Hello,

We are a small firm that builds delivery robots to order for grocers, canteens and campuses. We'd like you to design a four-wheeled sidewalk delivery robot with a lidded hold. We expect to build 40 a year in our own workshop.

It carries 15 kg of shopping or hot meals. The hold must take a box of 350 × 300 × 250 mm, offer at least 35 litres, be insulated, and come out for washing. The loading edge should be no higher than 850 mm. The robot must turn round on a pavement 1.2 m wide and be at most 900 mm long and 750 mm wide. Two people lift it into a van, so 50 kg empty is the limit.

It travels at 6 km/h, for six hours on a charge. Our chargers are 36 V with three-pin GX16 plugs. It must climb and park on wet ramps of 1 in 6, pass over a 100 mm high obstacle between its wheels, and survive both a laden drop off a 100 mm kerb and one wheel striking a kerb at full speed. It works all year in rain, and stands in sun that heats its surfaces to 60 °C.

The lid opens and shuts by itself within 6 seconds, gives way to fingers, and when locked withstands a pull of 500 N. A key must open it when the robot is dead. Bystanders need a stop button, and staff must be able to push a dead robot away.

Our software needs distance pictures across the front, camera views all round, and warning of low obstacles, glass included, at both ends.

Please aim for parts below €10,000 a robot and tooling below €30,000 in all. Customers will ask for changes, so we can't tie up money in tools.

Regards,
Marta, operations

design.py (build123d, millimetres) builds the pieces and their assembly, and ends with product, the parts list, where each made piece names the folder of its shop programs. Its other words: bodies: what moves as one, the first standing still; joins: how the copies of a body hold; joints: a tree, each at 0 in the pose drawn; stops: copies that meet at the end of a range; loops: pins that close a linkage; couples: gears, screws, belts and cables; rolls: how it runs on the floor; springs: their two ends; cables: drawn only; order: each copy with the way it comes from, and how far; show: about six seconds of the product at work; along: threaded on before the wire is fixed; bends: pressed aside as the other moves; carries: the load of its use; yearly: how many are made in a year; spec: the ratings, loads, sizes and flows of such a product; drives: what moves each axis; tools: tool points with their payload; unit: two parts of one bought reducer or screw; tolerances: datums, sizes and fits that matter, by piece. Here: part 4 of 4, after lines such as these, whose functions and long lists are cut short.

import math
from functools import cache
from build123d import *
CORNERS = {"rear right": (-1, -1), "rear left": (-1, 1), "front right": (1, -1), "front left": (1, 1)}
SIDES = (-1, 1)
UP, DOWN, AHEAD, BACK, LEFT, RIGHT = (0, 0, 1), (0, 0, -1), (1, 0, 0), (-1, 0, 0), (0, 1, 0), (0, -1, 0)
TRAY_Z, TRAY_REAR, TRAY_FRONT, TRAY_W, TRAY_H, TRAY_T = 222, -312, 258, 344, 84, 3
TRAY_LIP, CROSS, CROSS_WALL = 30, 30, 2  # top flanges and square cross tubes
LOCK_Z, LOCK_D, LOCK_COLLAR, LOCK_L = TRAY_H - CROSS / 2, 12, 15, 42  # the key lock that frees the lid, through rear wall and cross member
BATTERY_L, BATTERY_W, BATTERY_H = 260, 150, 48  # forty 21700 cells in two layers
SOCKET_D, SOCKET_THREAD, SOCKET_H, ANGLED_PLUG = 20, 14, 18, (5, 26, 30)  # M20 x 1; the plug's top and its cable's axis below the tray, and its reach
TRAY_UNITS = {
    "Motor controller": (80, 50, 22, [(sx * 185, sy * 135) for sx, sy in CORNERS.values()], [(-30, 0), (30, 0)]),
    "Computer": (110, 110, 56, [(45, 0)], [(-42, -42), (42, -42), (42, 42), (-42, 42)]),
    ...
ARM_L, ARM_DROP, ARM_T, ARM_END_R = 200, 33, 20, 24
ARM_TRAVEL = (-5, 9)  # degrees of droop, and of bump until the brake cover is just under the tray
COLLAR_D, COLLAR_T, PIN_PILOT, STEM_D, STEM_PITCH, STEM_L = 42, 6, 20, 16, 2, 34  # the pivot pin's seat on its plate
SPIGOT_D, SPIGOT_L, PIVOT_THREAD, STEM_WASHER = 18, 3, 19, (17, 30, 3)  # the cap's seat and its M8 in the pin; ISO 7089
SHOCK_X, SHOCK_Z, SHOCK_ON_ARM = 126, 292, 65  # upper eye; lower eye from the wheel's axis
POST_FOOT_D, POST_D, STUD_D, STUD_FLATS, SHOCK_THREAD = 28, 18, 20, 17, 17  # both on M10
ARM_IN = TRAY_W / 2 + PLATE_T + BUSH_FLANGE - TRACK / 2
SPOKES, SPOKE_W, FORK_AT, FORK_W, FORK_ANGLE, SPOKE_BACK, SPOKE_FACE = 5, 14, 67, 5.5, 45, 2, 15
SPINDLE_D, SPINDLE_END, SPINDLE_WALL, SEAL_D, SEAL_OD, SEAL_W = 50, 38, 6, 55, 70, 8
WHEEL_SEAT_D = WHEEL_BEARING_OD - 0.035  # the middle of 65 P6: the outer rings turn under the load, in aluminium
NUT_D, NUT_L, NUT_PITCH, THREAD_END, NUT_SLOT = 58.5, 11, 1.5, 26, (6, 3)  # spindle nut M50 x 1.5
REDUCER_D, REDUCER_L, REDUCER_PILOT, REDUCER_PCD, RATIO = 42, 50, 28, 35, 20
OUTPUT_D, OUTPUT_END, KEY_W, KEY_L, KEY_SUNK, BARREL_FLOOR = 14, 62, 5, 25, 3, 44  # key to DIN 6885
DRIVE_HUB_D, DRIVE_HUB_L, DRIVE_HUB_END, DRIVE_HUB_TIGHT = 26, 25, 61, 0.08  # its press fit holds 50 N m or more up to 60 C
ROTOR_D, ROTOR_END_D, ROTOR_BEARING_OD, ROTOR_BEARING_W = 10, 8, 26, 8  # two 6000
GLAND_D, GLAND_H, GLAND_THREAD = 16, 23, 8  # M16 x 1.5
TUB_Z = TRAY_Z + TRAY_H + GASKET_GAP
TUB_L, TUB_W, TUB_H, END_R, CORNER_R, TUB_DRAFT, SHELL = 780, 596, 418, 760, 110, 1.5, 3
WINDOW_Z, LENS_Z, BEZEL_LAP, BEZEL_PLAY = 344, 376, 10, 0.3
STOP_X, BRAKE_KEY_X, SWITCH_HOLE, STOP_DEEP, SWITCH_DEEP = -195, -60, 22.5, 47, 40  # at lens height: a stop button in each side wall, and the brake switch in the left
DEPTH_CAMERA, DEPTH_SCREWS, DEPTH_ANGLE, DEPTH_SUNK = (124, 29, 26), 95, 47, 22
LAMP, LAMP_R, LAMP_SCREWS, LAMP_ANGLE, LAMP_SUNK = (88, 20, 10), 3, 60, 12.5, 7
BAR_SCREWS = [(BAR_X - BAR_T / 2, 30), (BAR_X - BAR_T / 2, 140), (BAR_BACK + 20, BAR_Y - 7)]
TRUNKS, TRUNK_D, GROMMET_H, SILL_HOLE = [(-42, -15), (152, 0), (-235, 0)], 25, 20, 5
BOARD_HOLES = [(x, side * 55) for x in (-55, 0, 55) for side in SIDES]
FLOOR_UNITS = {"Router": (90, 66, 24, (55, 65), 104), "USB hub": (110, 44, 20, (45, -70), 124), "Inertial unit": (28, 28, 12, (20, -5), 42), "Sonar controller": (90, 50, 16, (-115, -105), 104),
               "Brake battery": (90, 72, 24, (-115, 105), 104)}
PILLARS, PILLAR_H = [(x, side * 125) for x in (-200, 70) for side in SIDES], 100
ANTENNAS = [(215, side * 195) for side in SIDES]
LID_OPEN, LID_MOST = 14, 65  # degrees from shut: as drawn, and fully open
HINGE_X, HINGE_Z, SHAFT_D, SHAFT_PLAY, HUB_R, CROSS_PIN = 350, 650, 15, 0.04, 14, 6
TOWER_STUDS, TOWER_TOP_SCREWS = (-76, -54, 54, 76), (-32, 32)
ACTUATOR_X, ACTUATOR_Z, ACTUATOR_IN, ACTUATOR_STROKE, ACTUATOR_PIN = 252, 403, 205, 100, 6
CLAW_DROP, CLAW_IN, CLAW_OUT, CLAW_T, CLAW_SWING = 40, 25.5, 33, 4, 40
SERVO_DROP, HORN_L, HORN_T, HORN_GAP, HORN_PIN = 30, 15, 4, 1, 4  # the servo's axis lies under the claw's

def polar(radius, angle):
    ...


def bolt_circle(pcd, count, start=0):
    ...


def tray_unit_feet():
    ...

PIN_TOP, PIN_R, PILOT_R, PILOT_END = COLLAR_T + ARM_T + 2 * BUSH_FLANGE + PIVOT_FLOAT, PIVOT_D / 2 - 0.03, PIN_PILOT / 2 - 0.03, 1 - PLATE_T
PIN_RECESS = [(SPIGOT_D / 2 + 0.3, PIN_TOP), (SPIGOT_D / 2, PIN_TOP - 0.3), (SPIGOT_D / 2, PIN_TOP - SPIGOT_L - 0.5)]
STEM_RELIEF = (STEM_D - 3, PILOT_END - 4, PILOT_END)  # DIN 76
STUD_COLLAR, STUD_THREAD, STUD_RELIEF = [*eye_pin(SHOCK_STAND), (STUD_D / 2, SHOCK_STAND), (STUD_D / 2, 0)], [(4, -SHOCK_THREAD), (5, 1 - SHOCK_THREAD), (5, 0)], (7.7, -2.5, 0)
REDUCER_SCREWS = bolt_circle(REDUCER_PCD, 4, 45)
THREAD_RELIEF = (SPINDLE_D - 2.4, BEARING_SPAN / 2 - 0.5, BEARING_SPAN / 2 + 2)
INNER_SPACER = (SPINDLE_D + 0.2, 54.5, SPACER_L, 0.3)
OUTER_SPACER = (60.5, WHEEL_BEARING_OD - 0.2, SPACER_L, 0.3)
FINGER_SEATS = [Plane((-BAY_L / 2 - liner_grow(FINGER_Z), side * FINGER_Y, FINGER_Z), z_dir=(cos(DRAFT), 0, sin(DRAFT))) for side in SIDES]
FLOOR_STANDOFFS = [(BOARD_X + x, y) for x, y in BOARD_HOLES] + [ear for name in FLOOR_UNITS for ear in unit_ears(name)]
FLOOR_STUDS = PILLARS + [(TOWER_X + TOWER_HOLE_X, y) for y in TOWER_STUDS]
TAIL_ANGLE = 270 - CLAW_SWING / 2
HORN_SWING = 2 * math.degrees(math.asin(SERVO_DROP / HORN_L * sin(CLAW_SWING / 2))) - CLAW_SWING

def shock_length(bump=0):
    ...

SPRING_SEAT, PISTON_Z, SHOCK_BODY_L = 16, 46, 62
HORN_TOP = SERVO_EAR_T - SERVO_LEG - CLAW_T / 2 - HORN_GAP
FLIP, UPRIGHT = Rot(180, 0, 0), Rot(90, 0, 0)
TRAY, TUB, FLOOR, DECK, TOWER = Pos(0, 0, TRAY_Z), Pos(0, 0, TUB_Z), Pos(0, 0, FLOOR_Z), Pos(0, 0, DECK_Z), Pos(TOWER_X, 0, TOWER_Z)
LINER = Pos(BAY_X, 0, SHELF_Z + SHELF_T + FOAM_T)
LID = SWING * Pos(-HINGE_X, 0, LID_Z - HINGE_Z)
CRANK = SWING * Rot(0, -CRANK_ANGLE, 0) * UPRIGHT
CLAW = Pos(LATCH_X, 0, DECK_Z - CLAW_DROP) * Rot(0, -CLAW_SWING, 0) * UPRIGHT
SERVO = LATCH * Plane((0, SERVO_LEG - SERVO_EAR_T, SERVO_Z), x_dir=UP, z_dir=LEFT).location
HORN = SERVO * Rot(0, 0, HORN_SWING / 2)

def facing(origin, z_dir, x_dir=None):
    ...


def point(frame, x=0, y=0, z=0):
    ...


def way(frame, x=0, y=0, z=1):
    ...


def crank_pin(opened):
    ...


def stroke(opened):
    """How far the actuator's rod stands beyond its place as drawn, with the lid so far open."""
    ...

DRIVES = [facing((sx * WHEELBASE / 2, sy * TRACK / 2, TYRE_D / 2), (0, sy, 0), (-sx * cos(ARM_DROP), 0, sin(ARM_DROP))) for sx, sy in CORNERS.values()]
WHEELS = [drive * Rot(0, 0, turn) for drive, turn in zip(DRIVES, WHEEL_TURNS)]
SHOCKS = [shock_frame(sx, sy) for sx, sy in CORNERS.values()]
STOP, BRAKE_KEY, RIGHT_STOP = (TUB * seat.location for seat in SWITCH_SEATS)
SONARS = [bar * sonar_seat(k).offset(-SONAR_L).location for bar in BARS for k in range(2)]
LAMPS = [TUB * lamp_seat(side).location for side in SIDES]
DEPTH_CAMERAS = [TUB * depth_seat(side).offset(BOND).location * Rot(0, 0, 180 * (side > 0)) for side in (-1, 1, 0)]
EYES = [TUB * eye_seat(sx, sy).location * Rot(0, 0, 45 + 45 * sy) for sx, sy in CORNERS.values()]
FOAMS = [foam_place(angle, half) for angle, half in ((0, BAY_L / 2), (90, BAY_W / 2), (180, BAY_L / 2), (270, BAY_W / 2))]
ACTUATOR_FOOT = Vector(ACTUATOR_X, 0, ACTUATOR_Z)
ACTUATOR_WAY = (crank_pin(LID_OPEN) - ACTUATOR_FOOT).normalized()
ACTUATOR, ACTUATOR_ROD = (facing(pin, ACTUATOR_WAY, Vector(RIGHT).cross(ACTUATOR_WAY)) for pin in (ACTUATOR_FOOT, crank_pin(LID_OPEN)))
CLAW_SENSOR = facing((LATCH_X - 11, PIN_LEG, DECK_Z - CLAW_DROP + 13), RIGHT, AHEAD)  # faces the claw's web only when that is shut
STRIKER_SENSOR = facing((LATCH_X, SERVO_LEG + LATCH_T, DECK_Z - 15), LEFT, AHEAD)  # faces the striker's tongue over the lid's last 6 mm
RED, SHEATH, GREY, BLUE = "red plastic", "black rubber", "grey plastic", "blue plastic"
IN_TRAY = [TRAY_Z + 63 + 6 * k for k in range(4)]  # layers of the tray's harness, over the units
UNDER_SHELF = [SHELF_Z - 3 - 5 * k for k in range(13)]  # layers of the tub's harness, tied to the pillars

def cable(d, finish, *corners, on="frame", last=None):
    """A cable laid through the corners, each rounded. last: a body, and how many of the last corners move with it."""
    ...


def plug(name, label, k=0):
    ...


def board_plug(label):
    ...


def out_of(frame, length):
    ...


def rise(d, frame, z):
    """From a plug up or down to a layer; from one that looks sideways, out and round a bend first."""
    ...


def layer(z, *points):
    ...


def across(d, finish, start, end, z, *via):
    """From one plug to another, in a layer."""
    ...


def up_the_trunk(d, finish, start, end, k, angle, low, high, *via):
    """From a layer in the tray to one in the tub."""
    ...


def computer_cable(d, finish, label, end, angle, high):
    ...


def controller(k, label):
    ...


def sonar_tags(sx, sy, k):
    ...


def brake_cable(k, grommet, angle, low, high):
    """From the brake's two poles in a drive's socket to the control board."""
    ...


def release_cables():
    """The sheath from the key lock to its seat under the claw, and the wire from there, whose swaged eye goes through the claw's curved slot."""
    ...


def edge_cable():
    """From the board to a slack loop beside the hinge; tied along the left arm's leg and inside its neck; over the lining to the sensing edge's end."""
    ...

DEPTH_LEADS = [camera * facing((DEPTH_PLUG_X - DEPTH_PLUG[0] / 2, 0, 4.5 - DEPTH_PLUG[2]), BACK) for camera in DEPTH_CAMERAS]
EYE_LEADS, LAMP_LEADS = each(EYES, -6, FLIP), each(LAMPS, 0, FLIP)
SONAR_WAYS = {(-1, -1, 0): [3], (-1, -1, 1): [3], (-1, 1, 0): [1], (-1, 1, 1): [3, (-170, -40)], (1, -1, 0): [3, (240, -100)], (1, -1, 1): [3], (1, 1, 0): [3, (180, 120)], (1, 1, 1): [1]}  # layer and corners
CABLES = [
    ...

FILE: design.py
    up_the_trunk(4.5, SHEATH, plug("Converter 12 V", "board"), board_plug("power"), 0, 90, IN_TRAY[0], UNDER_SHELF[12], (-42, 70)),
    up_the_trunk(3.5, SHEATH, plug("Converter 12 V", "router"), plug("Router", "power"), 0, 45, IN_TRAY[2], UNDER_SHELF[8]),
    up_the_trunk(4, SHEATH, plug("Converter 5 V", "out"), plug("USB hub", 8), 1, 180, IN_TRAY[0], UNDER_SHELF[5]),
    # Stop circuit, brakes and the lid's release
    *[across(d, RED, stop * Pos(x, 0, -STOP_DEEP) * FLIP, board_plug(label), UNDER_SHELF[z])
      for stop, d, x, label, z in ((STOP, 5, 5, "stop", 2), (STOP, 3.5, -5, "brake stop", 4), (RIGHT_STOP, 5, -5, "right stop", 2), (RIGHT_STOP, 3.5, 5, "right brake stop", 2))],
    up_the_trunk(3, RED, plug("Contactor", "coil"), board_plug("coil"), 0, 240, IN_TRAY[2], UNDER_SHELF[12]),
    across(3.5, RED, BRAKE_KEY * Pos(0, 0, -SWITCH_DEEP) * FLIP, board_plug("key"), UNDER_SHELF[1]),
    across(4, RED, plug("Brake battery", "power"), board_plug("reserve"), UNDER_SHELF[6]),
    *[brake_cable(k, *route) for k, route in enumerate(((2, 315, 1, 9), (2, 90, 2, 7), (0, 310, 1, 7), (1, 20, 2, 10)))],
    *release_cables(),
    # CAN, from the computer round the four controllers to the control board
    across(4, BLUE, plug("Computer", "CAN"), controller(2, -1), IN_TRAY[0]),
    *[across(4, BLUE, controller(k, 1), controller(following, -1), IN_TRAY[z]) for k, following, z in ((2, 3, 2), (3, 1, 1), (1, 0, 0))],
    up_the_trunk(4, BLUE, controller(0, 1), board_plug("CAN"), 0, 135, IN_TRAY[0], UNDER_SHELF[11]),
    # Data
    computer_cable(4.5, BLUE, "USB", plug("USB hub", 9), 270, UNDER_SHELF[4]),
    computer_cable(5, GREY, "Ethernet", plug("Router", "Ethernet"), 90, UNDER_SHELF[3]),
    *[across(3, SHEATH, plug("Router", side), DECK * Pos(x, y, -SHELL - 12), UNDER_SHELF[0]) for side, (x, y) in zip(SIDES, ANTENNAS)],
    *[across(4.5, BLUE, plug("USB hub", port), DEPTH_LEADS[k], UNDER_SHELF[k + 1]) for k, port in enumerate((3, 7))],
    cable(4.5, BLUE, *rise(4.5, plug("USB hub", 4), UNDER_SHELF[2]), *layer(UNDER_SHELF[2], (200, -118), (300, -118)), (308, -58, 520), (308, -58, TUB_Z + LENS_Z), *out_of(DEPTH_LEADS[2], 19)[::-1]),
    *[across(3, BLUE, plug("USB hub", port), lead, UNDER_SHELF[z], *via) for lead, (port, z, *via) in zip(EYE_LEADS, ((0, 0), (5, 0), (2, 1, (140, -90)), (6, 1, (215, 100))))],
    # From the control board and the sonar controller
    across(2.5, GREY, board_plug("inertial"), plug("Inertial unit", "data"), UNDER_SHELF[11]),
    across(2.5, GREY, board_plug("sonar"), plug("Sonar controller", "data"), UNDER_SHELF[11]),
    *[across(3, SHEATH, board_plug(("lamp", side)), lead, UNDER_SHELF[0]) for side, lead in zip(SIDES, LAMP_LEADS)],
    across(3.5, SHEATH, board_plug("servo"), SERVO * facing((-30.3, 0, -22), BACK), UNDER_SHELF[0]),
    across(2, GREY, board_plug("claw"), CLAW_SENSOR * facing((-5, 0, 3), BACK), UNDER_SHELF[0]),
    cable(2, GREY, *rise(2, board_plug("striker"), UNDER_SHELF[4]), *rise(5, STRIKER_SENSOR * facing((5, 0, 3), AHEAD), UNDER_SHELF[4])[::-1]),
    *[cable(d, SHEATH, *rise(d, board_plug(label), z), *layer(z, (-45, -40), (135, -35), (190, -62), (245, -62)), point(ACTUATOR, x, 0, -40), point(ACTUATOR, x, 0, 14), last=("actuator", 2))
      for d, label, z, x in ((4, "actuator", UNDER_SHELF[11], -45), (2.5, "position", UNDER_SHELF[10], -52))],
    edge_cable(),
    *[across(2, GREY, plug("Sonar controller", label), sonar_tags(*label), UNDER_SHELF[z], *via) for label, (z, *via) in SONAR_WAYS.items()],
]


# ======== The product

SHEET, BAR, STAINLESS, MILD = "aluminium 5052-H32", "aluminium 6061-T6", "stainless steel 303", "mild steel S235"
WHITE, BLACK, BRIGHT = "#f4f3fa plastic", "black plastic", "aluminium"
MADE = {
    (SHEET, BRIGHT): ["Tray", "Rear wall", "Front wall", "Battery cradle", "Deck bracket", "Latch stay", "Floor plate", "Shelf", "Hinge tower", "Actuator foot", "Lid frame", "Hatch cover"],
    (SHEET, "dark grey paint"): ["Battery door"],
    ("aluminium 6063-T6", BRIGHT): ["Cross member"],
    (BAR, BRIGHT): ["Pivot plate", "Swing arm", "Wheel", "Brake cover", "Hub cap", "Inner spacer", "Outer spacer", "Crank", "Hinge arm"],
    (BAR, "black anodised"): ["Motor housing", "Hub barrel"],
    (STAINLESS, "stainless steel"): ["Pivot cap", "Spindle nut", "Claw pin"],
    ("stainless steel 420", "ground steel"): ["Seal ring"],
    ("alloy steel 42CrMo4", "zinc steel"): ["Hinge shaft", "Shock post", "Shock stud"],  # bar sold quenched and tempered
    ("alloy steel 42CrMo4", "nickel"): ["Pivot pin"],
    ("alloy steel 42CrMo4", "steel"): ["Drive hub"],
    ("steel C45", "steel"): ["Rotor shaft"],
    (MILD, "zinc steel"): ["Servo bracket", "Claw bracket", "Claw", "Striker"],
    ("stainless steel 304", "stainless steel"): ["Latch plate", "Striker plate"],
    ("ASA", WHITE): ["Tub", "Deck", "Lid skin", "Lid lining", "Lid post", "Rear lid post", "Front lid post"],
    ("PETG", BLACK): ["Right lamp bezel", "Left lamp bezel", "Right corner bezel", "Left corner bezel", "Middle bezel", "Sensor bar"],
    ("ABS", "#55556a plastic"): ["Liner"],
    ("foam", "dark grey foam"): ["Tray gasket", "Door gasket", "Hatch gasket", "Battery pad", "Bar gasket", "Arm wiper", "Wall foam", "Floor foam"],
    ("FR4", "green"): ["Control board"],
}
STANDARD = {
    "CLINCH M6": ["Body nut", "Cheek nut"], "CLINCH M5": ["Door nut", "Hatch nut", "Deck nut", "Tower top nut", "Foot nut"], "CLINCH M4": ["Cradle nut", "Latch nut"],
    "STANDOFF M3x8": ["Standoff"], "STUD M5x12": ["Stud"], "ISO7040 M5": ["Tower nut"], "ISO10642 M10x25": ["Post screw"], "ISO10642 M8x20": ["Pivot screw"], "ISO4032 M16": ["Pivot nut"], "ISO7089 M16": ["Pivot washer"],
    "ISO7380 M3x6": ["Board screw", "Ear screw", "Servo screw"], "ISO7380 M3x10": ["Lamp screw"], "ISO7380 M4x8": ["Cradle screw", "Unit screw"], "ISO7380 M4x12": ["Cover screw"], "ISO7380 M4x16": ["Striker screw"],
    "ISO7380 M4x10": ["Depth camera screw", "Latch screw"], "ISO7380 M5x10": ["Foot screw", "Deck screw"],
    "ISO7380 M5x12": ["Door screw", "Hatch screw", "Shelf screw", "Hinge arm screw"], "ISO7380 M6x16": ["Body bolt", "Bearing screw"],
    "ISO4762 M3x35": ["Brake screw"], "ISO4762 M4x12": ["Reducer screw"], "ISO4762 M4x35": ["Barrel screw"],
    "ISO4762 M5x30": ["Motor screw"], "ISO4762 M6x12": ["Plate screw"],
    "TAPPING 2.9x9.5": ["Surround camera screw"], "TAPPING 4.2x16": ["Bar screw", "Lid screw"],
    "DIN6799 5": ["Clevis clip"], "BEARING 6000": ["Rotor bearing outer", "Rotor bearing inner"],
}
PITCH = {3: 0.5, 4: 0.7, 5: 0.8, 6: 1, 8: 1.25, 10: 1.5, LOCK_D: 1, GLAND_D: 1.5, SOCKET_D: 1, 22: 1.5, SPINDLE_D: NUT_PITCH}


def threads(d, points, z0, z1, male=False, pitch=None):
    return [{"male": male, "d": d, "pitch": pitch or PITCH[d], "from": [x, y, z0], "to": [x, y, z1]} for x, y in points]


def unit(name, material, finish, grams, **more):
    return {"bought": name, "material": material, "finish": finish, "grams": grams, **more}


def tray_unit(piece, name, finish, grams):
    material, feet = ("PA6-GF30", ", brass inserts in its feet") if finish == BLACK else ("aluminium", "")
    return {piece: unit(name + feet, material, finish, grams, threads=threads(4, TRAY_UNITS[piece][4], 0, 8))}


AXIS = [(0, 0)]
SCREWED_TOGETHER = {
    "Pivot pin": {"threads": threads(STEM_D, AXIS, STEM_RELIEF[1], -STEM_L, True, STEM_PITCH) + threads(8, AXIS, PIN_RECESS[-1][1], PIN_TOP - PIVOT_THREAD)},
    "Motor housing": {"threads": threads(SPINDLE_D, AXIS, THREAD_RELIEF[2], THREAD_END, True)}, "Spindle nut": {"threads": threads(SPINDLE_D, AXIS, 0, NUT_L)},
    "Shock stud": {"threads": threads(10, AXIS, STUD_RELIEF[1], -SHOCK_THREAD, True)}, "Swing arm": {"threads": threads(10, [(SHOCK_ON_ARM, 0)], 0, ARM_T)},
}


def press_fit(d, z, size):
    return {"features": [{"at": [0, d / 2, z], "size": size, "ra": 0.8}]}


def spacer_length(bore, outside, length, _):
    """Both spacers of a wheel are alike in length, so that the spindle nut doesn't pull through the balls."""
    r = (bore + outside) / 4
    return {"datums": [[r, 0, 0]], "features": [{"at": [r, 0, length], "place": 0.02}]}


TOLERANCES = {
    "Wheel": press_fit(WHEEL_SEAT_D, 0, "JS6"), "Inner spacer": spacer_length(*INNER_SPACER), "Outer spacer": spacer_length(*OUTER_SPACER),
    "Hub barrel": press_fit(DRIVE_HUB_D, (BARREL_FLOOR + DRIVE_HUB_END) / 2, "H6"), "Drive hub": press_fit(DRIVE_HUB_D + DRIVE_HUB_TIGHT, DRIVE_HUB_L / 2, "js6"),
}
MOTOR = "frameless torque motor 60 x 18, bore 33, 0.85 N m at 7 A, 2.3 N m peak, 2000 rpm at 36 V, Hall sensors and thermistor"
REDUCER = "planetary reducer 42 mm, two stages, 20:1, 20 N m, 32 N m peak, shaft 14"
BRAKE = "spring-applied brake 0.5 N m with flange, 12 V 6 W, bore 8"
ENCODER = "magnetic kit encoder, 1024 lines, 5 V, bore 8"
WHEEL_BEARING = "thin section bearing 50 x 65 x 7, radial, sealed both sides (2RS), clearance C3, 6.1 kN"
SHOCK = "coil-over shock absorber, 104 between bushed eyes of 10, stroke 19, 80 N/mm with a helper spring, preload 40 N, adjustable, oil damping 1.5 N s/mm, with a polyurethane bump stop, 4 kN"
ACTUATOR_NAME = f"electric linear actuator 12 V, 500 N, 20 mm/s, stroke {ACTUATOR_STROKE}, self-locking worm, ball screw with a slip clutch at 600 N both ways, potentiometer and end switches"
SERVO_NAME = "hobby servo standard 55 g, waterproof, steel gears, two ball bearings, 1 N m, with aluminium horn"
HINGE_BEARING = "flange bearing unit KFL002, bore 15"
DEPTH = "stereo depth camera, IP65, USB 3, 5 V 3 W"
CIRCLIP = unit("shaft circlip DIN 471 10 x 1, groove 9.6 x 1.1", "spring steel", "blackened steel", 0.4, flexible=True)
WASHER = unit("spacer washer 5.3 x 10 x 2, aluminium", "aluminium", BRIGHT, 0.3)
BOUGHT = {
    "Tyre": unit("pneumatic tyre 12 1/2 x 2 1/4 (57-203) with inner tube", "rubber", "black rubber", 620),
    "Stator": unit(MOTOR, "laminated silicon steel, copper in its slots", "steel", 165), "Windings": unit(MOTOR, "copper, potted", "copper", 55), "Rotor": unit(MOTOR, "steel ring with neodymium magnets", "nickel", 85),
    "Reducer case": unit(REDUCER, "steel", "blackened steel", 250, threads=threads(4, REDUCER_SCREWS, 0, -9)),
    "Reducer input": unit(REDUCER, "steel", "steel", 45), "Reducer output": unit(REDUCER, "steel", "steel", 125),
    "Key": unit("parallel key DIN6885 A 5 x 5 x 25, steel C45", "steel C45", "steel", 4.7),
    "Brake": unit(BRAKE, "steel", "zinc steel", 190), "Brake disc": unit(BRAKE, "steel hub with linings", "black linings", 15),
    "Encoder": unit(ENCODER, "PBT", BLACK, 9), "Encoder magnet": unit(ENCODER, "ferrite", "dark grey", 4),
    "Wheel bearing outer": unit(WHEEL_BEARING, "bearing steel", "ground steel", 24), "Wheel bearing inner": unit(WHEEL_BEARING, "bearing steel", "ground steel", 27),
    "Wheel seal": unit("rotary shaft seal 55 x 70 x 8, type AS with dust lip, nbr", "rubber", "black rubber", 25),
    "Rotor circlip": CIRCLIP, "Upper shock clip": CIRCLIP, "Lower shock clip": CIRCLIP,
    "Pivot bush": unit("flanged composite bush 25 x 28 x 11.5, flange 35", "mild steel strip with sintered bronze and PTFE lining", "tin-plated steel", 14.7),
    "Shock body": unit(SHOCK, "aluminium", "black paint", 40), "Shock rod": unit(SHOCK, "steel", "chrome", 35), "Shock spring": unit(SHOCK, "spring steel", "chrome", 70),
    "Shock bumper": unit(SHOCK, "TPU", "#d8c79a plastic", 3),
    "Motor gland": unit("nylon gland M16 x 1.5 with a moulded sealing rib, for cable to 9 mm, IP68", "PA6", BLACK, 6, threads=threads(GLAND_D, AXIS, 0, -GLAND_THREAD, True)),
    "Drive socket": unit("panel socket M20 x 1, keyed, 3 poles of 20 A and 10 of 3 A, IP67", "PA6-GF30", BLACK, 16, threads=threads(SOCKET_D, AXIS, 0, -SOCKET_THREAD, True)),
    "Drive socket nut": unit("panel nut M20 x 1", "PA6", BLACK, 1, threads=threads(SOCKET_D, AXIS, 0, 4)),
    "Drive plug": unit("angled cable plug with coupling nut M20 x 1, keyed, 3 poles of 20 A and 10 of 3 A, IP67", "PA6-GF30", BLACK, 24, threads=threads(SOCKET_D, AXIS, 0, -7)),
    "Release lock": unit("key release lock M12 x 1 with a Bowden cable, pulls 15 mm", "zinc", "chrome", 36, threads=threads(LOCK_D, AXIS, -20, -LOCK_L, True)),
    "Lock nut": unit("panel nut M12 x 1", "brass", "nickel", 2, threads=threads(LOCK_D, AXIS, 0, 3)),
    "Battery": unit("lithium-ion battery 10S4P of 21700 cells of 5.8 Ah, 36 V 23.2 Ah, 835 Wh, 40 A, cased, with protection board, thermistor and fused charging port", "aluminium", "black paint", 3600),
    "Brake battery": unit("lithium iron phosphate backup battery 12.8 V 1.5 Ah, 4 A, cased, with protection board, thermistor, fuse and its own charger for 12 V", "ABS", BLACK, 230),
    **tray_unit("Motor controller", "brushless motor controller 36 V, 10 A, 25 A peak, CAN, with Hall, encoder and thermistor connections", "#2b4f8f paint", 110),
    **tray_unit("Computer", "fanless embedded computer 12 V 30 W, with CAN, Ethernet and USB 3", "dark grey paint", 620),
    **tray_unit("Converter 12 V", "DC converter 36 V to 12 V, 15 A", BRIGHT, 270),
    **tray_unit("Converter 5 V", "DC converter 12 V to 5 V, 6 A", BRIGHT, 70),
    **tray_unit("Contactor", "contactor 48 V 50 A with precharge, coil 12 V 3 W", BLACK, 150),
    **tray_unit("Bus block", "two-pole bus block 60 A, with four ATO blade fuses 20 A 58 V", BLACK, 80),
    **tray_unit("Fuse holder", "fuse holder with MAXI blade fuse 40 A 58 V", BLACK, 55),
    **tray_unit("Battery dock", "floating blind-mate battery connector 50 A, with charging pins", BLACK, 35),
    "Body sleeve": unit("spacer sleeve 6.4 x 10 x 5, aluminium", "aluminium", BRIGHT, 0.6), "Door washer": WASHER, "Hatch washer": WASHER, "Bar washer": WASHER,
    "Main switch": unit("panel battery switch 22 mm, 48 V 50 A", "PA6", BLACK, 55, threads=threads(22, AXIS, 0, -14, True)),
    "Stop button": unit("compact one-piece stop button 22 mm, latching mushroom 40 mm, 2 NC, 10 A, IP65", "PA6", "red plastic", 56, threads=threads(22, AXIS, 0, -14, True)),
    "Brake switch": unit("key switch 22 mm with spring return, 1 NO, 12 V 5 A, IP65", "PA6", BLACK, 45, threads=threads(22, AXIS, 0, -14, True)),
    "Charge socket": unit("GX16 charging socket with cap, 3 pins, 7 A", "zinc", "nickel", 16, threads=threads(16, AXIS, 0, -14, True, 1)),
    "Switch nut": unit("panel nut M22 x 1.5", "PA6", "grey plastic", 3, threads=threads(22, AXIS, 0, 5)),
    "Socket nut": unit("panel nut M16 x 1", "brass", "nickel", 2, threads=threads(16, AXIS, 0, 3, pitch=1)),
    "Lamp": unit("LED tail and signal lamp 12 V 2 W, amber behind a clear lens, with two M3 brass inserts", "PC", "light grey plastic", 18, threads=threads(3, bolt_circle(LAMP_SCREWS, 2), 0, 8)),
    "Depth camera": unit(DEPTH, "aluminium", BRIGHT, 105, threads=threads(4, bolt_circle(DEPTH_SCREWS, 2), 0, 7)), "Depth camera glass": unit(DEPTH, "glass", BLACK, 10),
    "Surround camera": unit("USB board camera 32 x 32 with M12 fisheye lens, 5 V 1 W", "FR4", BLACK, 16),
    "Ultrasonic sensor": unit("sealed ultrasonic transducer 40 kHz, 14 x 9, with a screened lead and a JST ZH plug", "aluminium", BLACK, 4),
    "Sonar controller": unit("ultrasonic ranging controller for eight transducers, with their transformers and echo amplifiers, 5 V 1 W, 3.3 V serial", "ABS", BLACK, 70),
    "Router": unit("cellular and Wi-Fi router with satellite receiver, 12 V 5 W", "aluminium", "dark grey paint", 130),
    "USB hub": unit("powered USB 3 hub, 8 ports, 5 V 4 A", "aluminium", "black paint", 120),
    "Inertial unit": unit("inertial measuring unit, 5 V", "aluminium", "red paint", 15),
    "Antenna": unit("adhesive twin antenna, cellular and satellite or Wi-Fi", "ABS", BLACK, 30),
    "Hall sensor": unit("Hall proximity sensor with back magnet, 5 V", "PBT", BLACK, 2),
    "Grommet": unit("rubber sleeve grommet for a 25 mm hole, 5 mm panel, 20 high", "rubber", "black rubber", 6, flexible=True),
    "Finger cup": unit("closed finger cup for a 25 mm hole, 2.5 mm panel", "rubber", "black rubber", 4, flexible=True),
    "Liner seal": unit("hollow EPDM sponge seal, P section with a bulb of 10, self-adhesive, joined to a ring", "foam", "dark grey foam", 50),
    "Pillar": unit("hexagon standoff M5 x 100, 10 across flats, aluminium", "aluminium", BRIGHT, 20, threads=threads(5, AXIS, 0, 14) + threads(5, AXIS, PILLAR_H, PILLAR_H - 14)),
    "Hinge bearing": unit(HINGE_BEARING, "zinc", "zinc", 52), "Hinge bearing insert": unit(HINGE_BEARING, "bearing steel", "ground steel", 38),
    "Cross pin": unit("slotted spring pin ISO 8752 6 x 28, heavy duty, 26.04 kN", "spring steel", "blackened steel", 3.8),
    "Actuator": unit(ACTUATOR_NAME, "aluminium and zinc", BRIGHT, 620), "Actuator rod": unit(ACTUATOR_NAME, "aluminium", "chrome", 150),
    "Clevis pin": unit("grooved clevis pin 6 x 31", "steel", "zinc steel", 8),
    "Servo": unit(SERVO_NAME, "PA6-GF30", BLACK, 54), "Servo output": unit(SERVO_NAME, "aluminium", BRIGHT, 5, threads=threads(3, [(HORN_L, 0)], HORN_TOP, HORN_TOP - HORN_T)),
    "Horn screw": unit("shoulder screw 4 x 6, M3, 12.9", "alloy steel 12.9", "blackened steel", 1.7, threads=threads(3, AXIS, 0, -7, True)),
    "Sensing edge": unit("miniature safety edge 7 x 8, self-adhesive, trips at 15 N, 8k2 end resistor, IP65", "rubber", "black rubber", 30),
    "Lid seal": unit("hollow EPDM sponge seal 12 x 20, 30 N/m at a quarter squeezed, self-adhesive, joined to a ring", "foam", "dark grey foam", 90),
}


def of(name, group, count=1):
    """The copies of a piece that belong to one corner, side or unit; groups count from 0."""
    return [f"{name}-{group * count + k + 1}" for k in range(count)]


def every(name, count=1):
    return of(name, 0, count)


def at_corner(k, counts):
    return [copy for name, count in counts.items() for copy in of(name, k, count)]


def joined(firsts, seconds, how):
    return [[first, seconds[k * len(seconds) // len(firsts)], how] for k, first in enumerate(firsts)]


def put(copies, coming=None, travel=60):
    return {"put": copies, **({"from": list(coming), "travel": travel} if coming else {})}


def from_inside(copies, inward):
    """Screws and nuts that go down into the tray, then out into its side."""
    return {"put": copies, "path": [[25 * v for v in inward], [0, 0, 10], [TRAY_LIP * v for v in inward], [0, 0, 2 * TRAY_H]]}


def group(name, steps, coming, travel):
    return [{"group": name, "steps": steps}, put([f"@{name}"], coming, travel)]


ON_ARM = {"Swing arm": 1, "Pivot bush": 2, "Shock stud": 1, "Lower shock clip": 1, "Rotor bearing outer": 2, "Stator": 1, "Windings": 1, "Motor housing": 1, "Seal ring": 1, "Reducer case": 1, "Reducer screw": 4,
          "Brake": 1, "Encoder": 1, "Brake screw": 3, "Brake cover": 1, "Cover screw": 3, "Motor gland": 1, "Motor screw": 6, "Wheel bearing inner": 2, "Inner spacer": 1, "Spindle nut": 1}
ON_ROTOR = {"Rotor shaft": 1, "Rotor": 1, "Rotor bearing inner": 2, "Rotor circlip": 1, "Reducer input": 1, "Brake disc": 1, "Encoder magnet": 1}
ON_WHEEL = {"Wheel": 1, "Tyre": 1, "Wheel seal": 1, "Wheel bearing outer": 2, "Outer spacer": 1, "Hub barrel": 1, "Drive hub": 1, "Barrel screw": SPOKES, "Hub cap": 1, "Reducer output": 1, "Key": 1}
ON_LID = {"Lid skin": 1, "Lid lining": 1, "Lid frame": 1, "Lid post": 4, "Rear lid post": 2, "Front lid post": 2, "Lid screw": 8, "Hinge arm screw": 4, "Striker": 1, "Striker plate": 1, "Striker screw": 2, "Lid seal": 1, "Sensing edge": 1, "Hinge arm": 2,
          "Hinge shaft": 1, "Crank": 1, "Cross pin": 3, "Hinge bearing insert": 2}
BEZELS = ["Right lamp bezel-1", "Left lamp bezel-1", "Right corner bezel-1", "Left corner bezel-1", "Middle bezel-1"]
NUMBERED = list(enumerate(CORNERS))


def corner_bodies(k, name):
    return {f"{name} arm": at_corner(k, ON_ARM), f"{name} wheel": at_corner(k, ON_WHEEL), f"{name} rotor": at_corner(k, ON_ROTOR),
            f"{name} shock": at_corner(k, {"Shock body": 1, "Shock spring": 1}), f"{name} shock rod": at_corner(k, {"Shock rod": 1, "Shock bumper": 1})}


def hinge(name, on, moves, at, axis, **more):
    return {"name": name, "type": "hinge", "on": on, "moves": moves, "at": list(at), "axis": list(axis), **more}


def corner_joints(k, name):
    sx, drive, shock = CORNERS[name][0], DRIVES[k], SHOCKS[k]
    return [
        hinge(f"{name} swing", "frame", f"{name} arm", point(drive, ARM_L, 0, ARM_IN + COLLAR_T + ARM_T / 2), (0, -sx, 0), range=list(ARM_TRAVEL)),
        hinge(f"{name} wheel", f"{name} arm", f"{name} wheel", point(drive), LEFT),
        hinge(f"{name} rotor", f"{name} arm", f"{name} rotor", point(drive, z=ARM_IN + ROTOR_BEARING_W), LEFT),
        hinge(f"{name} shock eye", "frame", f"{name} shock", point(shock), LEFT),
        {"name": f"{name} shock", "type": "slide", "on": f"{name} shock", "moves": f"{name} shock rod", "at": list(point(shock, z=PISTON_Z)), "axis": list(way(shock))},
    ]

def corner_steps(k, name):
    """A hub drive is built on its arm, then hung on the chassis with its shock absorber."""
    out, inward, c = way(DRIVES[k]), way(DRIVES[k], z=-1), lambda piece, count=1: of(piece, k, count)
    rotor_bearings, wheel_bearings = (list(zip(c(f"{piece} outer", 2), c(f"{piece} inner", 2))) for piece in ("Rotor bearing", "Wheel bearing"))
    return [
        *group(f"{name} drive", [
            put(c("Swing arm")), put(c("Pivot bush", 2)[:1], inward, 20), put(c("Pivot bush", 2)[1:], out, 20),
            *[put(list(rings), inward, 25) for rings in rotor_bearings],
            *group(f"{name} rotor", [put(c("Rotor shaft")), put(c("Rotor"), inward, 80)], out, 60),
            put(c("Rotor circlip"), inward, 40),
            *group(f"{name} motor", [
                put(c("Motor housing")), put(c("Seal ring"), out, 80),
                *group(f"{name} reducer", [put(c("Reducer case") + c("Reducer input") + c("Reducer output")), put(c("Key"), way(WHEELS[k], 1, 0, 0), 40)], inward, 140),
                put(c("Reducer screw", 4), out, 40), put(c("Stator") + c("Windings"), inward, 45)], out, 70),
            put(c("Motor screw", 6), inward, 70), put(c("Shock stud"), out, 30),
            put(c("Brake") + c("Brake disc"), inward, 40), put(c("Encoder") + c("Encoder magnet"), inward, 20), put(c("Brake screw", 3), inward, 45),
            put(c("Brake cover"), inward, 50), put(c("Cover screw", 3), inward, 70), put(c("Motor gland"), inward, 20),
        ], out, 200),
        put(c("Pivot cap"), out, 20), put(c("Pivot screw"), out, 40), put(c("Drive plug"), DOWN, 30),
        put(c("Shock body") + c("Shock rod") + c("Shock spring") + c("Shock bumper"), out, 120), put(c("Upper shock clip") + c("Lower shock clip"), out, 40),
        *group(f"{name} wheel", [
            put(c("Wheel")), {"put": c("Tyre"), "in_place": "opened"},  # its beads are levered over the flange from the well
            put(c("Wheel seal"), inward, 20),
            put(list(wheel_bearings[0]), out, 50), put(c("Outer spacer"), out, 40), put(c("Inner spacer"), out, 40), put(list(wheel_bearings[1]), out, 30)], out, 110),
        put(c("Spindle nut"), out, 60), *group(f"{name} barrel", [put(c("Hub barrel")), put(c("Drive hub"), inward, 60)], out, 60), put(c("Barrel screw", SPOKES), out, 70), put(c("Hub cap"), out, 15),
    ]


def bezel_steps(k):
    """Each bezel takes its lamp or depth camera, and its surround camera, before it is bonded into the tub."""
    if k < 2:
        seat, units, screws = LAMPS[k], of("Lamp", k), of("Lamp screw", k, 2)
    else:
        seat, units, screws = DEPTH_CAMERAS[k - 2], of("Depth camera", k - 2) + of("Depth camera glass", k - 2), of("Depth camera screw", k - 2, 2)
    steps = [put([BEZELS[k]]), put(units, way(seat), 60), put(screws, way(seat, z=-1), 20)]
    if k < 4:
        steps += [put(of("Surround camera", k), way(EYES[k], z=-1), 25), put(of("Surround camera screw", k, 2), way(EYES[k], z=-1), 20)]
    return group(f"window {k + 1}", steps, UP, 100)


def bar_steps(k):
    return group(f"sensor bar {k + 1}", [put(of("Sensor bar", k)), put(of("Bar gasket", k), UP, 20), put(of("Bar washer", k, 3), UP, 20), *[put(of("Ultrasonic sensor", j), way(SONARS[j]), 20) for j in (2 * k, 2 * k + 1)]], DOWN, 90)


OUTWARD, INWARD, LID_UP, LID_DOWN = (RIGHT, LEFT), (LEFT, RIGHT), way(LID), way(LID, z=-1)
UNIT_SCREWS = every("Unit screw", len(tray_unit_feet()))  # the first eight hold the motor controllers
ORDER = [
    put(["Tray-1"]), put(every("Body nut", 6), DOWN, 20), put(every("Hatch nut", 4), UP, 100),
    put(["Rear wall-1"], BACK), put(["Front wall-1"], AHEAD), put(every("Cross member", 2), UP), put(every("Door nut", 4), AHEAD, 15),
    *[step for k in range(2) for step in (
        *group(f"side plate {k + 1}", [put(of("Pivot plate", k)), put(of("Shock post", k) + of("Shock post", k + 2), OUTWARD[k]), put(of("Post screw", k) + of("Post screw", k + 2), INWARD[k])], OUTWARD[k], 40),
        from_inside(of("Plate screw", k, 4), INWARD[k]), put(of("Pivot pin", k) + of("Pivot pin", k + 2), OUTWARD[k]),
        *[from_inside(of(name, k) + of(name, k + 2), INWARD[k]) for name in ("Pivot washer", "Pivot nut")])],
    put(every("Drive socket", 4), UP, 30), put(every("Drive socket nut", 4), DOWN, 30), put(["Release lock-1"], BACK), put(["Lock nut-1"], AHEAD, 20),
    put(["Main switch-1", "Charge socket-1"], AHEAD), put(["Switch nut-1", "Socket nut-1"], BACK, 50),
    *group("cradle", [put(["Battery cradle-1"]), put(every("Cradle nut", 4), UP), put(every("Battery pad", 3), DOWN, 70)], UP, 100), put(every("Cradle screw", 4), DOWN, 20),
    *[{"put": [copy], "path": [[0, 0, 25], [-sx * 10, -sy * 25, 0], [0, 0, 80]]} for copy, (sx, sy) in zip(every("Motor controller", 4), CORNERS.values())],
    put(UNIT_SCREWS[:8], DOWN, 20),
    *[step for k, name in NUMBERED for step in corner_steps(k, name)],
    *[{"put": [f"{name}-1"], "path": [[0, 0, 5], [0, shift, 0], [0, 0, 100]]} for name, shift in (("Converter 12 V", -20), ("Converter 5 V", 12), ("Contactor", 15))],
    put(["Computer-1", "Bus block-1", "Fuse holder-1", "Battery dock-1"], UP, 100), put(UNIT_SCREWS[8:], DOWN, 20),
    *group("hatch", [put(["Hatch cover-1"]), put(["Hatch gasket-1"], UP, 20), put(every("Hatch washer", 4), UP, 20)], DOWN, 30), put(every("Hatch screw", 4), DOWN, 20),
    put(["Tray gasket-1"], UP), put(every("Body sleeve", 6), UP, 20),
    *group("body", [
        put(["Tub-1"]), *[step for k in range(4) for step in bar_steps(k)], put(every("Bar screw", 4 * len(BAR_SCREWS)), UP, 30),
        put(["Stop button-1", "Brake switch-1"], way(STOP)), put(["Switch nut-2", "Switch nut-3"], way(STOP, z=-1)),
        put(["Stop button-2"], way(RIGHT_STOP)), put(["Switch nut-4"], way(RIGHT_STOP, z=-1)),
        *group("floor", [
            put(["Floor plate-1"]), put(every("Standoff", len(FLOOR_STANDOFFS)) + every("Stud", len(FLOOR_STUDS)), DOWN, 20),
            put(["Control board-1", "Router-1", "USB hub-1", "Inertial unit-1", "Sonar controller-1", "Brake battery-1"], UP), put(every("Board screw", len(BOARD_HOLES)) + every("Ear screw", 2 * len(FLOOR_UNITS)), UP), put(every("Pillar", 4), UP)], UP, 430),
        put(every("Grommet", len(TRUNKS)), UP, 20),
        *[step for k in range(4) for step in group(f"deck bracket {k + 1}", [put(of("Deck bracket", k)), put(of("Deck nut", k), DOWN)], UP, 60)]], UP, 100),
    put(every("Body bolt", 6), UP, 30),
    *group("hinge", [
        put(["Hinge tower-1"]), put(every("Tower top nut", 2), DOWN, 20), put(every("Foot nut", 4), BACK, 40), *[put(of("Cheek nut", k, 2), INWARD[k], 20) for k in range(2)],
        put(every("Actuator foot", 2), AHEAD, 160), put(every("Foot screw", 4), AHEAD, 160), put(["Actuator-1", "Actuator rod-1"], AHEAD, 200),
        *group("hinge shaft", [
            put(["Hinge shaft-1"]), put(["Crank-1"], RIGHT, 150), put(["Cross pin-1"], way(CRANK, 0, 1, 0), 40),
            *[step for k in range(2) for step in (put(of("Hinge bearing", k) + of("Hinge bearing insert", k), OUTWARD[k], 40), put(of("Hinge arm", k), OUTWARD[k], 20), put(of("Cross pin", k + 1), way(CRANK, 0, -1, 0), 40))]], AHEAD, 200),
        *[put(of("Bearing screw", k, 2), OUTWARD[k], 40) for k in range(2)],
        put(every("Clevis pin", 2), LEFT, 40), put(every("Clevis clip", 2), BACK, 12)], UP, 430),
    put(every("Tower nut", len(TOWER_STUDS)), UP, 430),
    *[step for k in range(5) for step in bezel_steps(k)],
    *[step for k in range(2) for step in group(f"latch stay {k + 1}", [put(of("Latch stay", k)), put(of("Deck nut", k + 4), DOWN)], UP, 60)],
    *group("deck", [
        put(["Deck-1"]), put(every("Antenna", 2), DOWN, 30),
        *group("latch", [
            put(["Servo bracket-1"]), put(["Latch nut-1", "Latch nut-3"], DOWN, 15), put(["Hall sensor-2"], LEFT, 20), put(["Servo-1"], RIGHT), put(every("Servo screw", 4), RIGHT), put(["Servo output-1"], LEFT, 20),
            *group("claw", [put(["Claw-1"]), put(["Claw pin-1"], LEFT, 20)], LEFT, 30), put(["Horn screw-1"], LEFT, 20)], DOWN, 60),
        *group("claw bracket", [put(["Claw bracket-1"]), put(["Latch nut-2", "Latch nut-4"], DOWN, 15), put(["Hall sensor-1"], RIGHT, 20)], LEFT, 20),
        put(["Latch plate-1"], UP, 20), put(every("Latch screw", 4), UP, 20)], UP, 150),
    put(every("Deck screw", 8), UP, 20), *[put(of("Arm wiper", k), OUTWARD[k % 2], 20) for k in range(4)],
    *group("shelf", [put(["Shelf-1"]), put(["Floor foam-1"], UP, 30)], UP, 330), put(every("Shelf screw", 4), UP, 30),
    *group("liner", [put(["Liner-1"]), put(every("Finger cup", 2), FINGER_SEATS[0].z_dir, 30), put(["Liner seal-1"], UP, 20), *[put(of("Wall foam", k), way(FOAMS[k]), 30) for k in range(4)]], UP, 310),
    *group("lid lining", [
        put(["Lid frame-1"]), put(["Lid lining-1"], LID_DOWN, 30), put(["Striker plate-1"], LID_DOWN, 30), put(["Striker-1"], LID_DOWN, 30), put(every("Striker screw", 2), LID_UP, 20),
        put(["Lid seal-1", "Sensing edge-1"], LID_DOWN, 50)], LID_UP, 100),
    put(every("Hinge arm screw", 4), LID_UP, 30),
    *group("lid skin", [put(["Lid skin-1"]), put(every("Lid post", 4) + every("Rear lid post", 2) + every("Front lid post", 2), LID_DOWN, 80)], LID_UP, 100), put(every("Lid screw", 8), LID_DOWN, 20),
    put(["Battery-1"], BACK, BATTERY_L + 25), *group("door", [put(["Battery door-1"]), put(["Door gasket-1"], AHEAD, 20), put(every("Door washer", 4), AHEAD, 20)], BACK, 100), put(every("Door screw", 4), BACK, 20),
]

product = {
    "name": "Four-wheeled sidewalk delivery robot",
    "yearly": 40,
    "pieces": {
        **{name: {"folder": name.lower().replace(" ", "_"), "material": material, "finish": finish, **SCREWED_TOGETHER.get(name, {})} for (material, finish), names in MADE.items() for name in names},
        **{name: {"bought": size, **({"finish": "zinc steel"} if size.startswith("ISO") else {})} for size, names in STANDARD.items() for name in names},
        **BOUGHT,
    },
    "tolerances": TOLERANCES,
    "bodies": {
        "frame": ["Tray-1"],
        **{body: copies for k, name in NUMBERED for body, copies in corner_bodies(k, name).items()},
        "lid": at_corner(0, ON_LID) + ["Clevis pin-2", "Clevis clip-2"],
        "actuator": ["Actuator-1"], "actuator rod": ["Actuator rod-1"],
        "claw": ["Claw-1", "Claw pin-1"], "horn": ["Servo output-1", "Horn screw-1"],
    },
    # Threads of all-metal joints take medium thread locker, the spindle nuts too. Motor flanges, hub barrels, lamps and cameras are bedded in sealant that stays soft.
    # Machine screws that pass through plastics go in dry, with a nylon patch on the thread.
    "joins": [
        *joined(["Rear wall-1", "Front wall-1", *every("Cross member", 2)], ["Tray-1"], "weld"), *joined(every("Cross member", 2), ["Rear wall-1", "Front wall-1"], "weld"),  # TIG
        *joined(every("Body nut", 6) + every("Hatch nut", 4), ["Tray-1"], "press"), *joined(every("Door nut", 4), ["Rear wall-1"], "press"), *joined(every("Cradle nut", 4), ["Battery cradle-1"], "press"),
        *joined(every("Deck nut", 6), every("Deck bracket", 4) + every("Latch stay", 2), "press"), *joined(every("Tower top nut", 2) + every("Cheek nut", 4) + every("Foot nut", 4), ["Hinge tower-1"], "press"),
        *joined(every("Latch nut", 4), ["Servo bracket-1", "Claw bracket-1"] * 2, "press"),
        *joined(every("Standoff", len(FLOOR_STANDOFFS)) + every("Stud", len(FLOOR_STUDS)), ["Floor plate-1"], "press"),
        *joined(every("Pivot bush", 8), every("Swing arm", 4), "press"), *joined(every("Rotor bearing outer", 8), every("Swing arm", 4), "press"),
        *joined(every("Rotor bearing inner", 8), every("Rotor shaft", 4), "press"),
        *joined(every("Wheel bearing outer", 8), every("Wheel", 4), "press"),
        *joined(every("Wheel bearing inner", 8), every("Motor housing", 4), "press"),  # a push fit, which the spindle nut clamps
        *joined(every("Wheel seal", 4), every("Wheel", 4), "press"), *joined(every("Hub cap", 4), every("Hub barrel", 4), "press"), *joined(every("Drive hub", 4), every("Hub barrel", 4), "press"),
        *joined(every("Tyre", 4), every("Wheel", 4), "press"),  # the air, at 2.5 bar, presses the beads on the rim
        *joined(every("Rotor", 4), every("Rotor shaft", 4), "glue"), *joined(every("Encoder magnet", 4), every("Rotor shaft", 4), "glue"), *joined(every("Stator", 4), every("Motor housing", 4), "glue"),
        *joined(every("Seal ring", 4), every("Motor housing", 4), "glue"), ["Sensing edge-1", "Lid lining-1", "glue"],
        *joined(every("Cross pin", 3), ["Hinge shaft-1"], "press"), ["Claw pin-1", "Claw-1", "press"],
        # The tub's floor forms thinnest. The floor plate is bonded to it with gap-filling polyurethane in a jig, which holds plate and tub's outside at the sleeves' distance whatever the wall.
        ["Floor plate-1", "Tub-1", "glue"], ["Liner seal-1", "Liner-1", "glue"], ["Hatch gasket-1", "Hatch cover-1", "glue"], ["Hall sensor-2", "Servo bracket-1", "glue"],
        *joined(BEZELS + every("Deck bracket", 4), ["Tub-1"], "glue"), *joined(every("Ultrasonic sensor", 8), every("Sensor bar", 4), "glue"),
        *joined(every("Latch stay", 2), BEZELS[:2], "glue"), *joined(every("Arm wiper", 4), ["Deck-1"], "glue"), ["Liner-1", "Floor foam-1", "rests"],
        *joined(every("Wall foam", 4), ["Liner-1"], "glue"), ["Floor foam-1", "Shelf-1", "glue"], *joined(every("Battery pad", 3), ["Battery cradle-1"], "glue"), *joined(every("Antenna", 2), ["Deck-1"], "glue"), ["Hall sensor-1", "Claw bracket-1", "glue"],
        *joined(every("Lid post", 4) + every("Rear lid post", 2) + every("Front lid post", 2), ["Lid skin-1"], "glue"), ["Lid seal-1", "Lid lining-1", "glue"], ["Lid frame-1", "Lid lining-1", "glue"], ["Door gasket-1", "Battery door-1", "glue"],
    ],
    "joints": [
        *[joint for k, name in NUMBERED for joint in corner_joints(k, name)],
        hinge("lid", "frame", "lid", (HINGE_X, 0, HINGE_Z), LEFT, range=[-LID_OPEN, LID_MOST - LID_OPEN]),
        hinge("actuator foot", "frame", "actuator", ACTUATOR_FOOT, LEFT),
        {"name": "actuator stroke", "type": "slide", "on": "actuator", "moves": "actuator rod", "at": list(ACTUATOR_FOOT), "axis": list(ACTUATOR_WAY), "range": [stroke(0), stroke(LID_MOST)]},
        hinge("latch", "frame", "claw", point(CLAW), LEFT, range=[0, CLAW_SWING]),
        hinge("latch servo", "frame", "horn", point(HORN, z=8), RIGHT, range=[0, HORN_SWING]),
    ],
    "loops": [
        *[{"between": [f"{name} shock rod", f"{name} arm"], "at": list(point(SHOCKS[k], z=shock_length())), "axis": list(LEFT)} for k, name in NUMBERED],
        {"between": ["actuator rod", "lid"], "at": list(crank_pin(LID_OPEN)), "axis": list(LEFT)},
        {"type": "slot", "between": ["claw", "horn"], "at": list(point(HORN, HORN_L, 0, HORN_TOP + HORN_GAP + CLAW_T / 2)), "axis": list(LEFT), "along": list(way(CLAW, *polar(1, TAIL_ANGLE), 0))},
    ],
    "stops": [{"joint": f"{name} swing", "at": end, "between": of("Shock body", k) + of("Shock rod", k)} for k, name in NUMBERED for end in ARM_TRAVEL]
    + [{"joint": "lid", "at": -LID_OPEN, "between": ["Striker-1", "Latch plate-1"]}],
    "springs": [{"copy": f"Shock spring-{k + 1}", "from": [f"{name} shock", list(point(SHOCKS[k], z=SPRING_SEAT))], "to": [f"{name} shock rod", list(point(SHOCKS[k], z=shock_length() - SPRING_SEAT))]} for k, name in NUMBERED],
    "bends": [["Lid seal-1", "Deck-1"], *[of("Shock bumper", k) + of("Shock body", k) for k, _ in NUMBERED], *[[f"Arm wiper-{k + 1}", f"Hinge arm-{k // 2 + 1}"] for k in range(4)]],
    "couples": [{"follows": f"{name} rotor", "drive": f"{name} wheel", "ratio": RATIO, "between": of("Reducer input", k) + of("Reducer output", k), "unit": True} for k, name in NUMBERED],
    "rolls": {"along": list(AHEAD), "wheels": [[f"{name} wheel", f"Tyre-{k + 1}"] for k, name in NUMBERED]},
    "drives": [
        *[{"joint": f"{name} wheel", "by": of("Stator", k) + of("Rotor", k), "rated": 15, "peak": 30, "speed": 600, "brake": True} for k, name in NUMBERED],
        {"joint": "actuator stroke", "by": ["Actuator-1", "Actuator rod-1"], "rated": 500, "peak": 600, "speed": 20, "brake": True},
        {"joint": "latch servo", "by": ["Servo-1", "Servo output-1"], "rated": 0.33, "peak": 1, "speed": 300},
    ],
    "tools": [{"on": "Liner-1", "at": list(point(LINER, z=100)), "payload_kg": 15}],
    "carries": [{"on": ["Liner-1"], "newtons": 150}],
    # Rails: 36 V, 40 A in 6 mm2 from the battery's dock through fuse and main switch; from there in 4 mm2 to the 12 V converter (15 A), and through the contactor to the bus block.
    # 12 V: computer 2.5 A, router 0.4 A, 5 V converter 1.5 A, control board 7 A. 5 V, 6 A: USB hub. The board makes 5 V and 3.3 V for itself and the sensors. The five blade fuses are changed through the hatch.
    # A charge: 62 W of electronics and held brakes are 69 W before the converters; with 4 W for the controllers and 33 W for rolling laden at 6 km/h, 90% of 835 Wh last 7.1 hours, or 6.4 in frost.
    # Each wheel: a fuse in the bus block, 2 x 2.5 mm2 to its controller; from that, 3 x 1 mm2 (14 A peak) and 8 x 0.14 mm2 by socket, plug and gland to windings, Hall sensors, thermistor and encoder.
    # Brakes: 2 x 0.25 mm2 each from the control board to the drive's socket, and none from a controller. The board pulls them in with 12 V, 2 A in all, and holds them at half that voltage, 1.5 W each.
    # Stop: the first contacts of both buttons, in series on the board, carry the 12 V of the contactor's coil, the lid's H-bridge and the latch servo's own 5 V regulator, so that either button cuts all six drives.
    # Their second contacts, in series too, lie in the lead of the four brake coils, behind both their supplies. The signal that the watchdog drops holds the contactor and the brakes' transistor alike.
    # Brake switch: while its key is held, the brake battery opens the four brakes, for up to 40 minutes, so that a dead robot can be pushed; on the board it holds the contactor off meanwhile.
    # Control board: H-bridge to the lid actuator (3 A), transistor to both lamps, pulse to the latch servo; inputs from the actuator's potentiometer, the sensing edge, two Hall sensors, inertial unit and sonar controller, which drives the eight transducers.
    # An amplifier reads the bridge's shunt, 0.4 V an ampere. The board's plugs differ in series or pin count wherever their pin-outs differ.
    # Lid: opening or closing, it turns back at 15 N on the sensing edge, or at 100 N more at the actuator than its weight asks at that place; a broken lead of the edge stops it.
    # The seal takes over 100 N only in the last 4.4 mm at the striker, whose sensor allows a pull of 250 N in the last 6. The lid is locked when both Hall sensors say so.
    # By hand: the key lock's cable opens the claw, and 50 to 90 N at the lid's edge slips the actuator's clutch either way, long before lid frame or actuator suffer.
    # Computer: CAN to the four controllers and the board, Ethernet to the router and its two antennas, USB 3 to the hub and its seven cameras.
    "cables": CABLES,
    "order": ORDER,
    "show": [
        {"move": {"actuator stroke": stroke(0)}, "seconds": 1}, {"move": {"latch servo": HORN_SWING}, "seconds": 0.3},
        {"move": {"roll": 900}, "seconds": 1.5}, {"move": {"latch servo": 0}, "seconds": 0.3}, {"move": {"actuator stroke": stroke(50)}, "seconds": 3.8},
    ],
    "spec": {"grams": 49000, "volts": 36, "run_hours": 6, "loads": [
        {"on": "Striker-1", "newtons": 100, "way": list(DOWN)},  # a hand on the open lid
        {"on": "Claw-1", "newtons": 500, "way": list(UP), "at": list(point(CLAW))},  # a pull on the locked lid, whose line passes through the claw's axis
        {"joint": "front left wheel", "newton_metres": 30},  # the four drives are alike
        {"on": "Shock post-1", "newtons": 2900, "way": list(UP), "at": list(point(SHOCKS[0]))},  # a laden drop off a 100 mm kerb gives 2 kN, and leaves 2 mm of stroke
        {"on": "Wheel-4", "newtons": 2600, "way": list(way(DRIVES[3], 1, 0, 0)), "at": list(point(DRIVES[3]))},  # one wheel against a kerb at 6 km/h, along its arm
    ]},
}
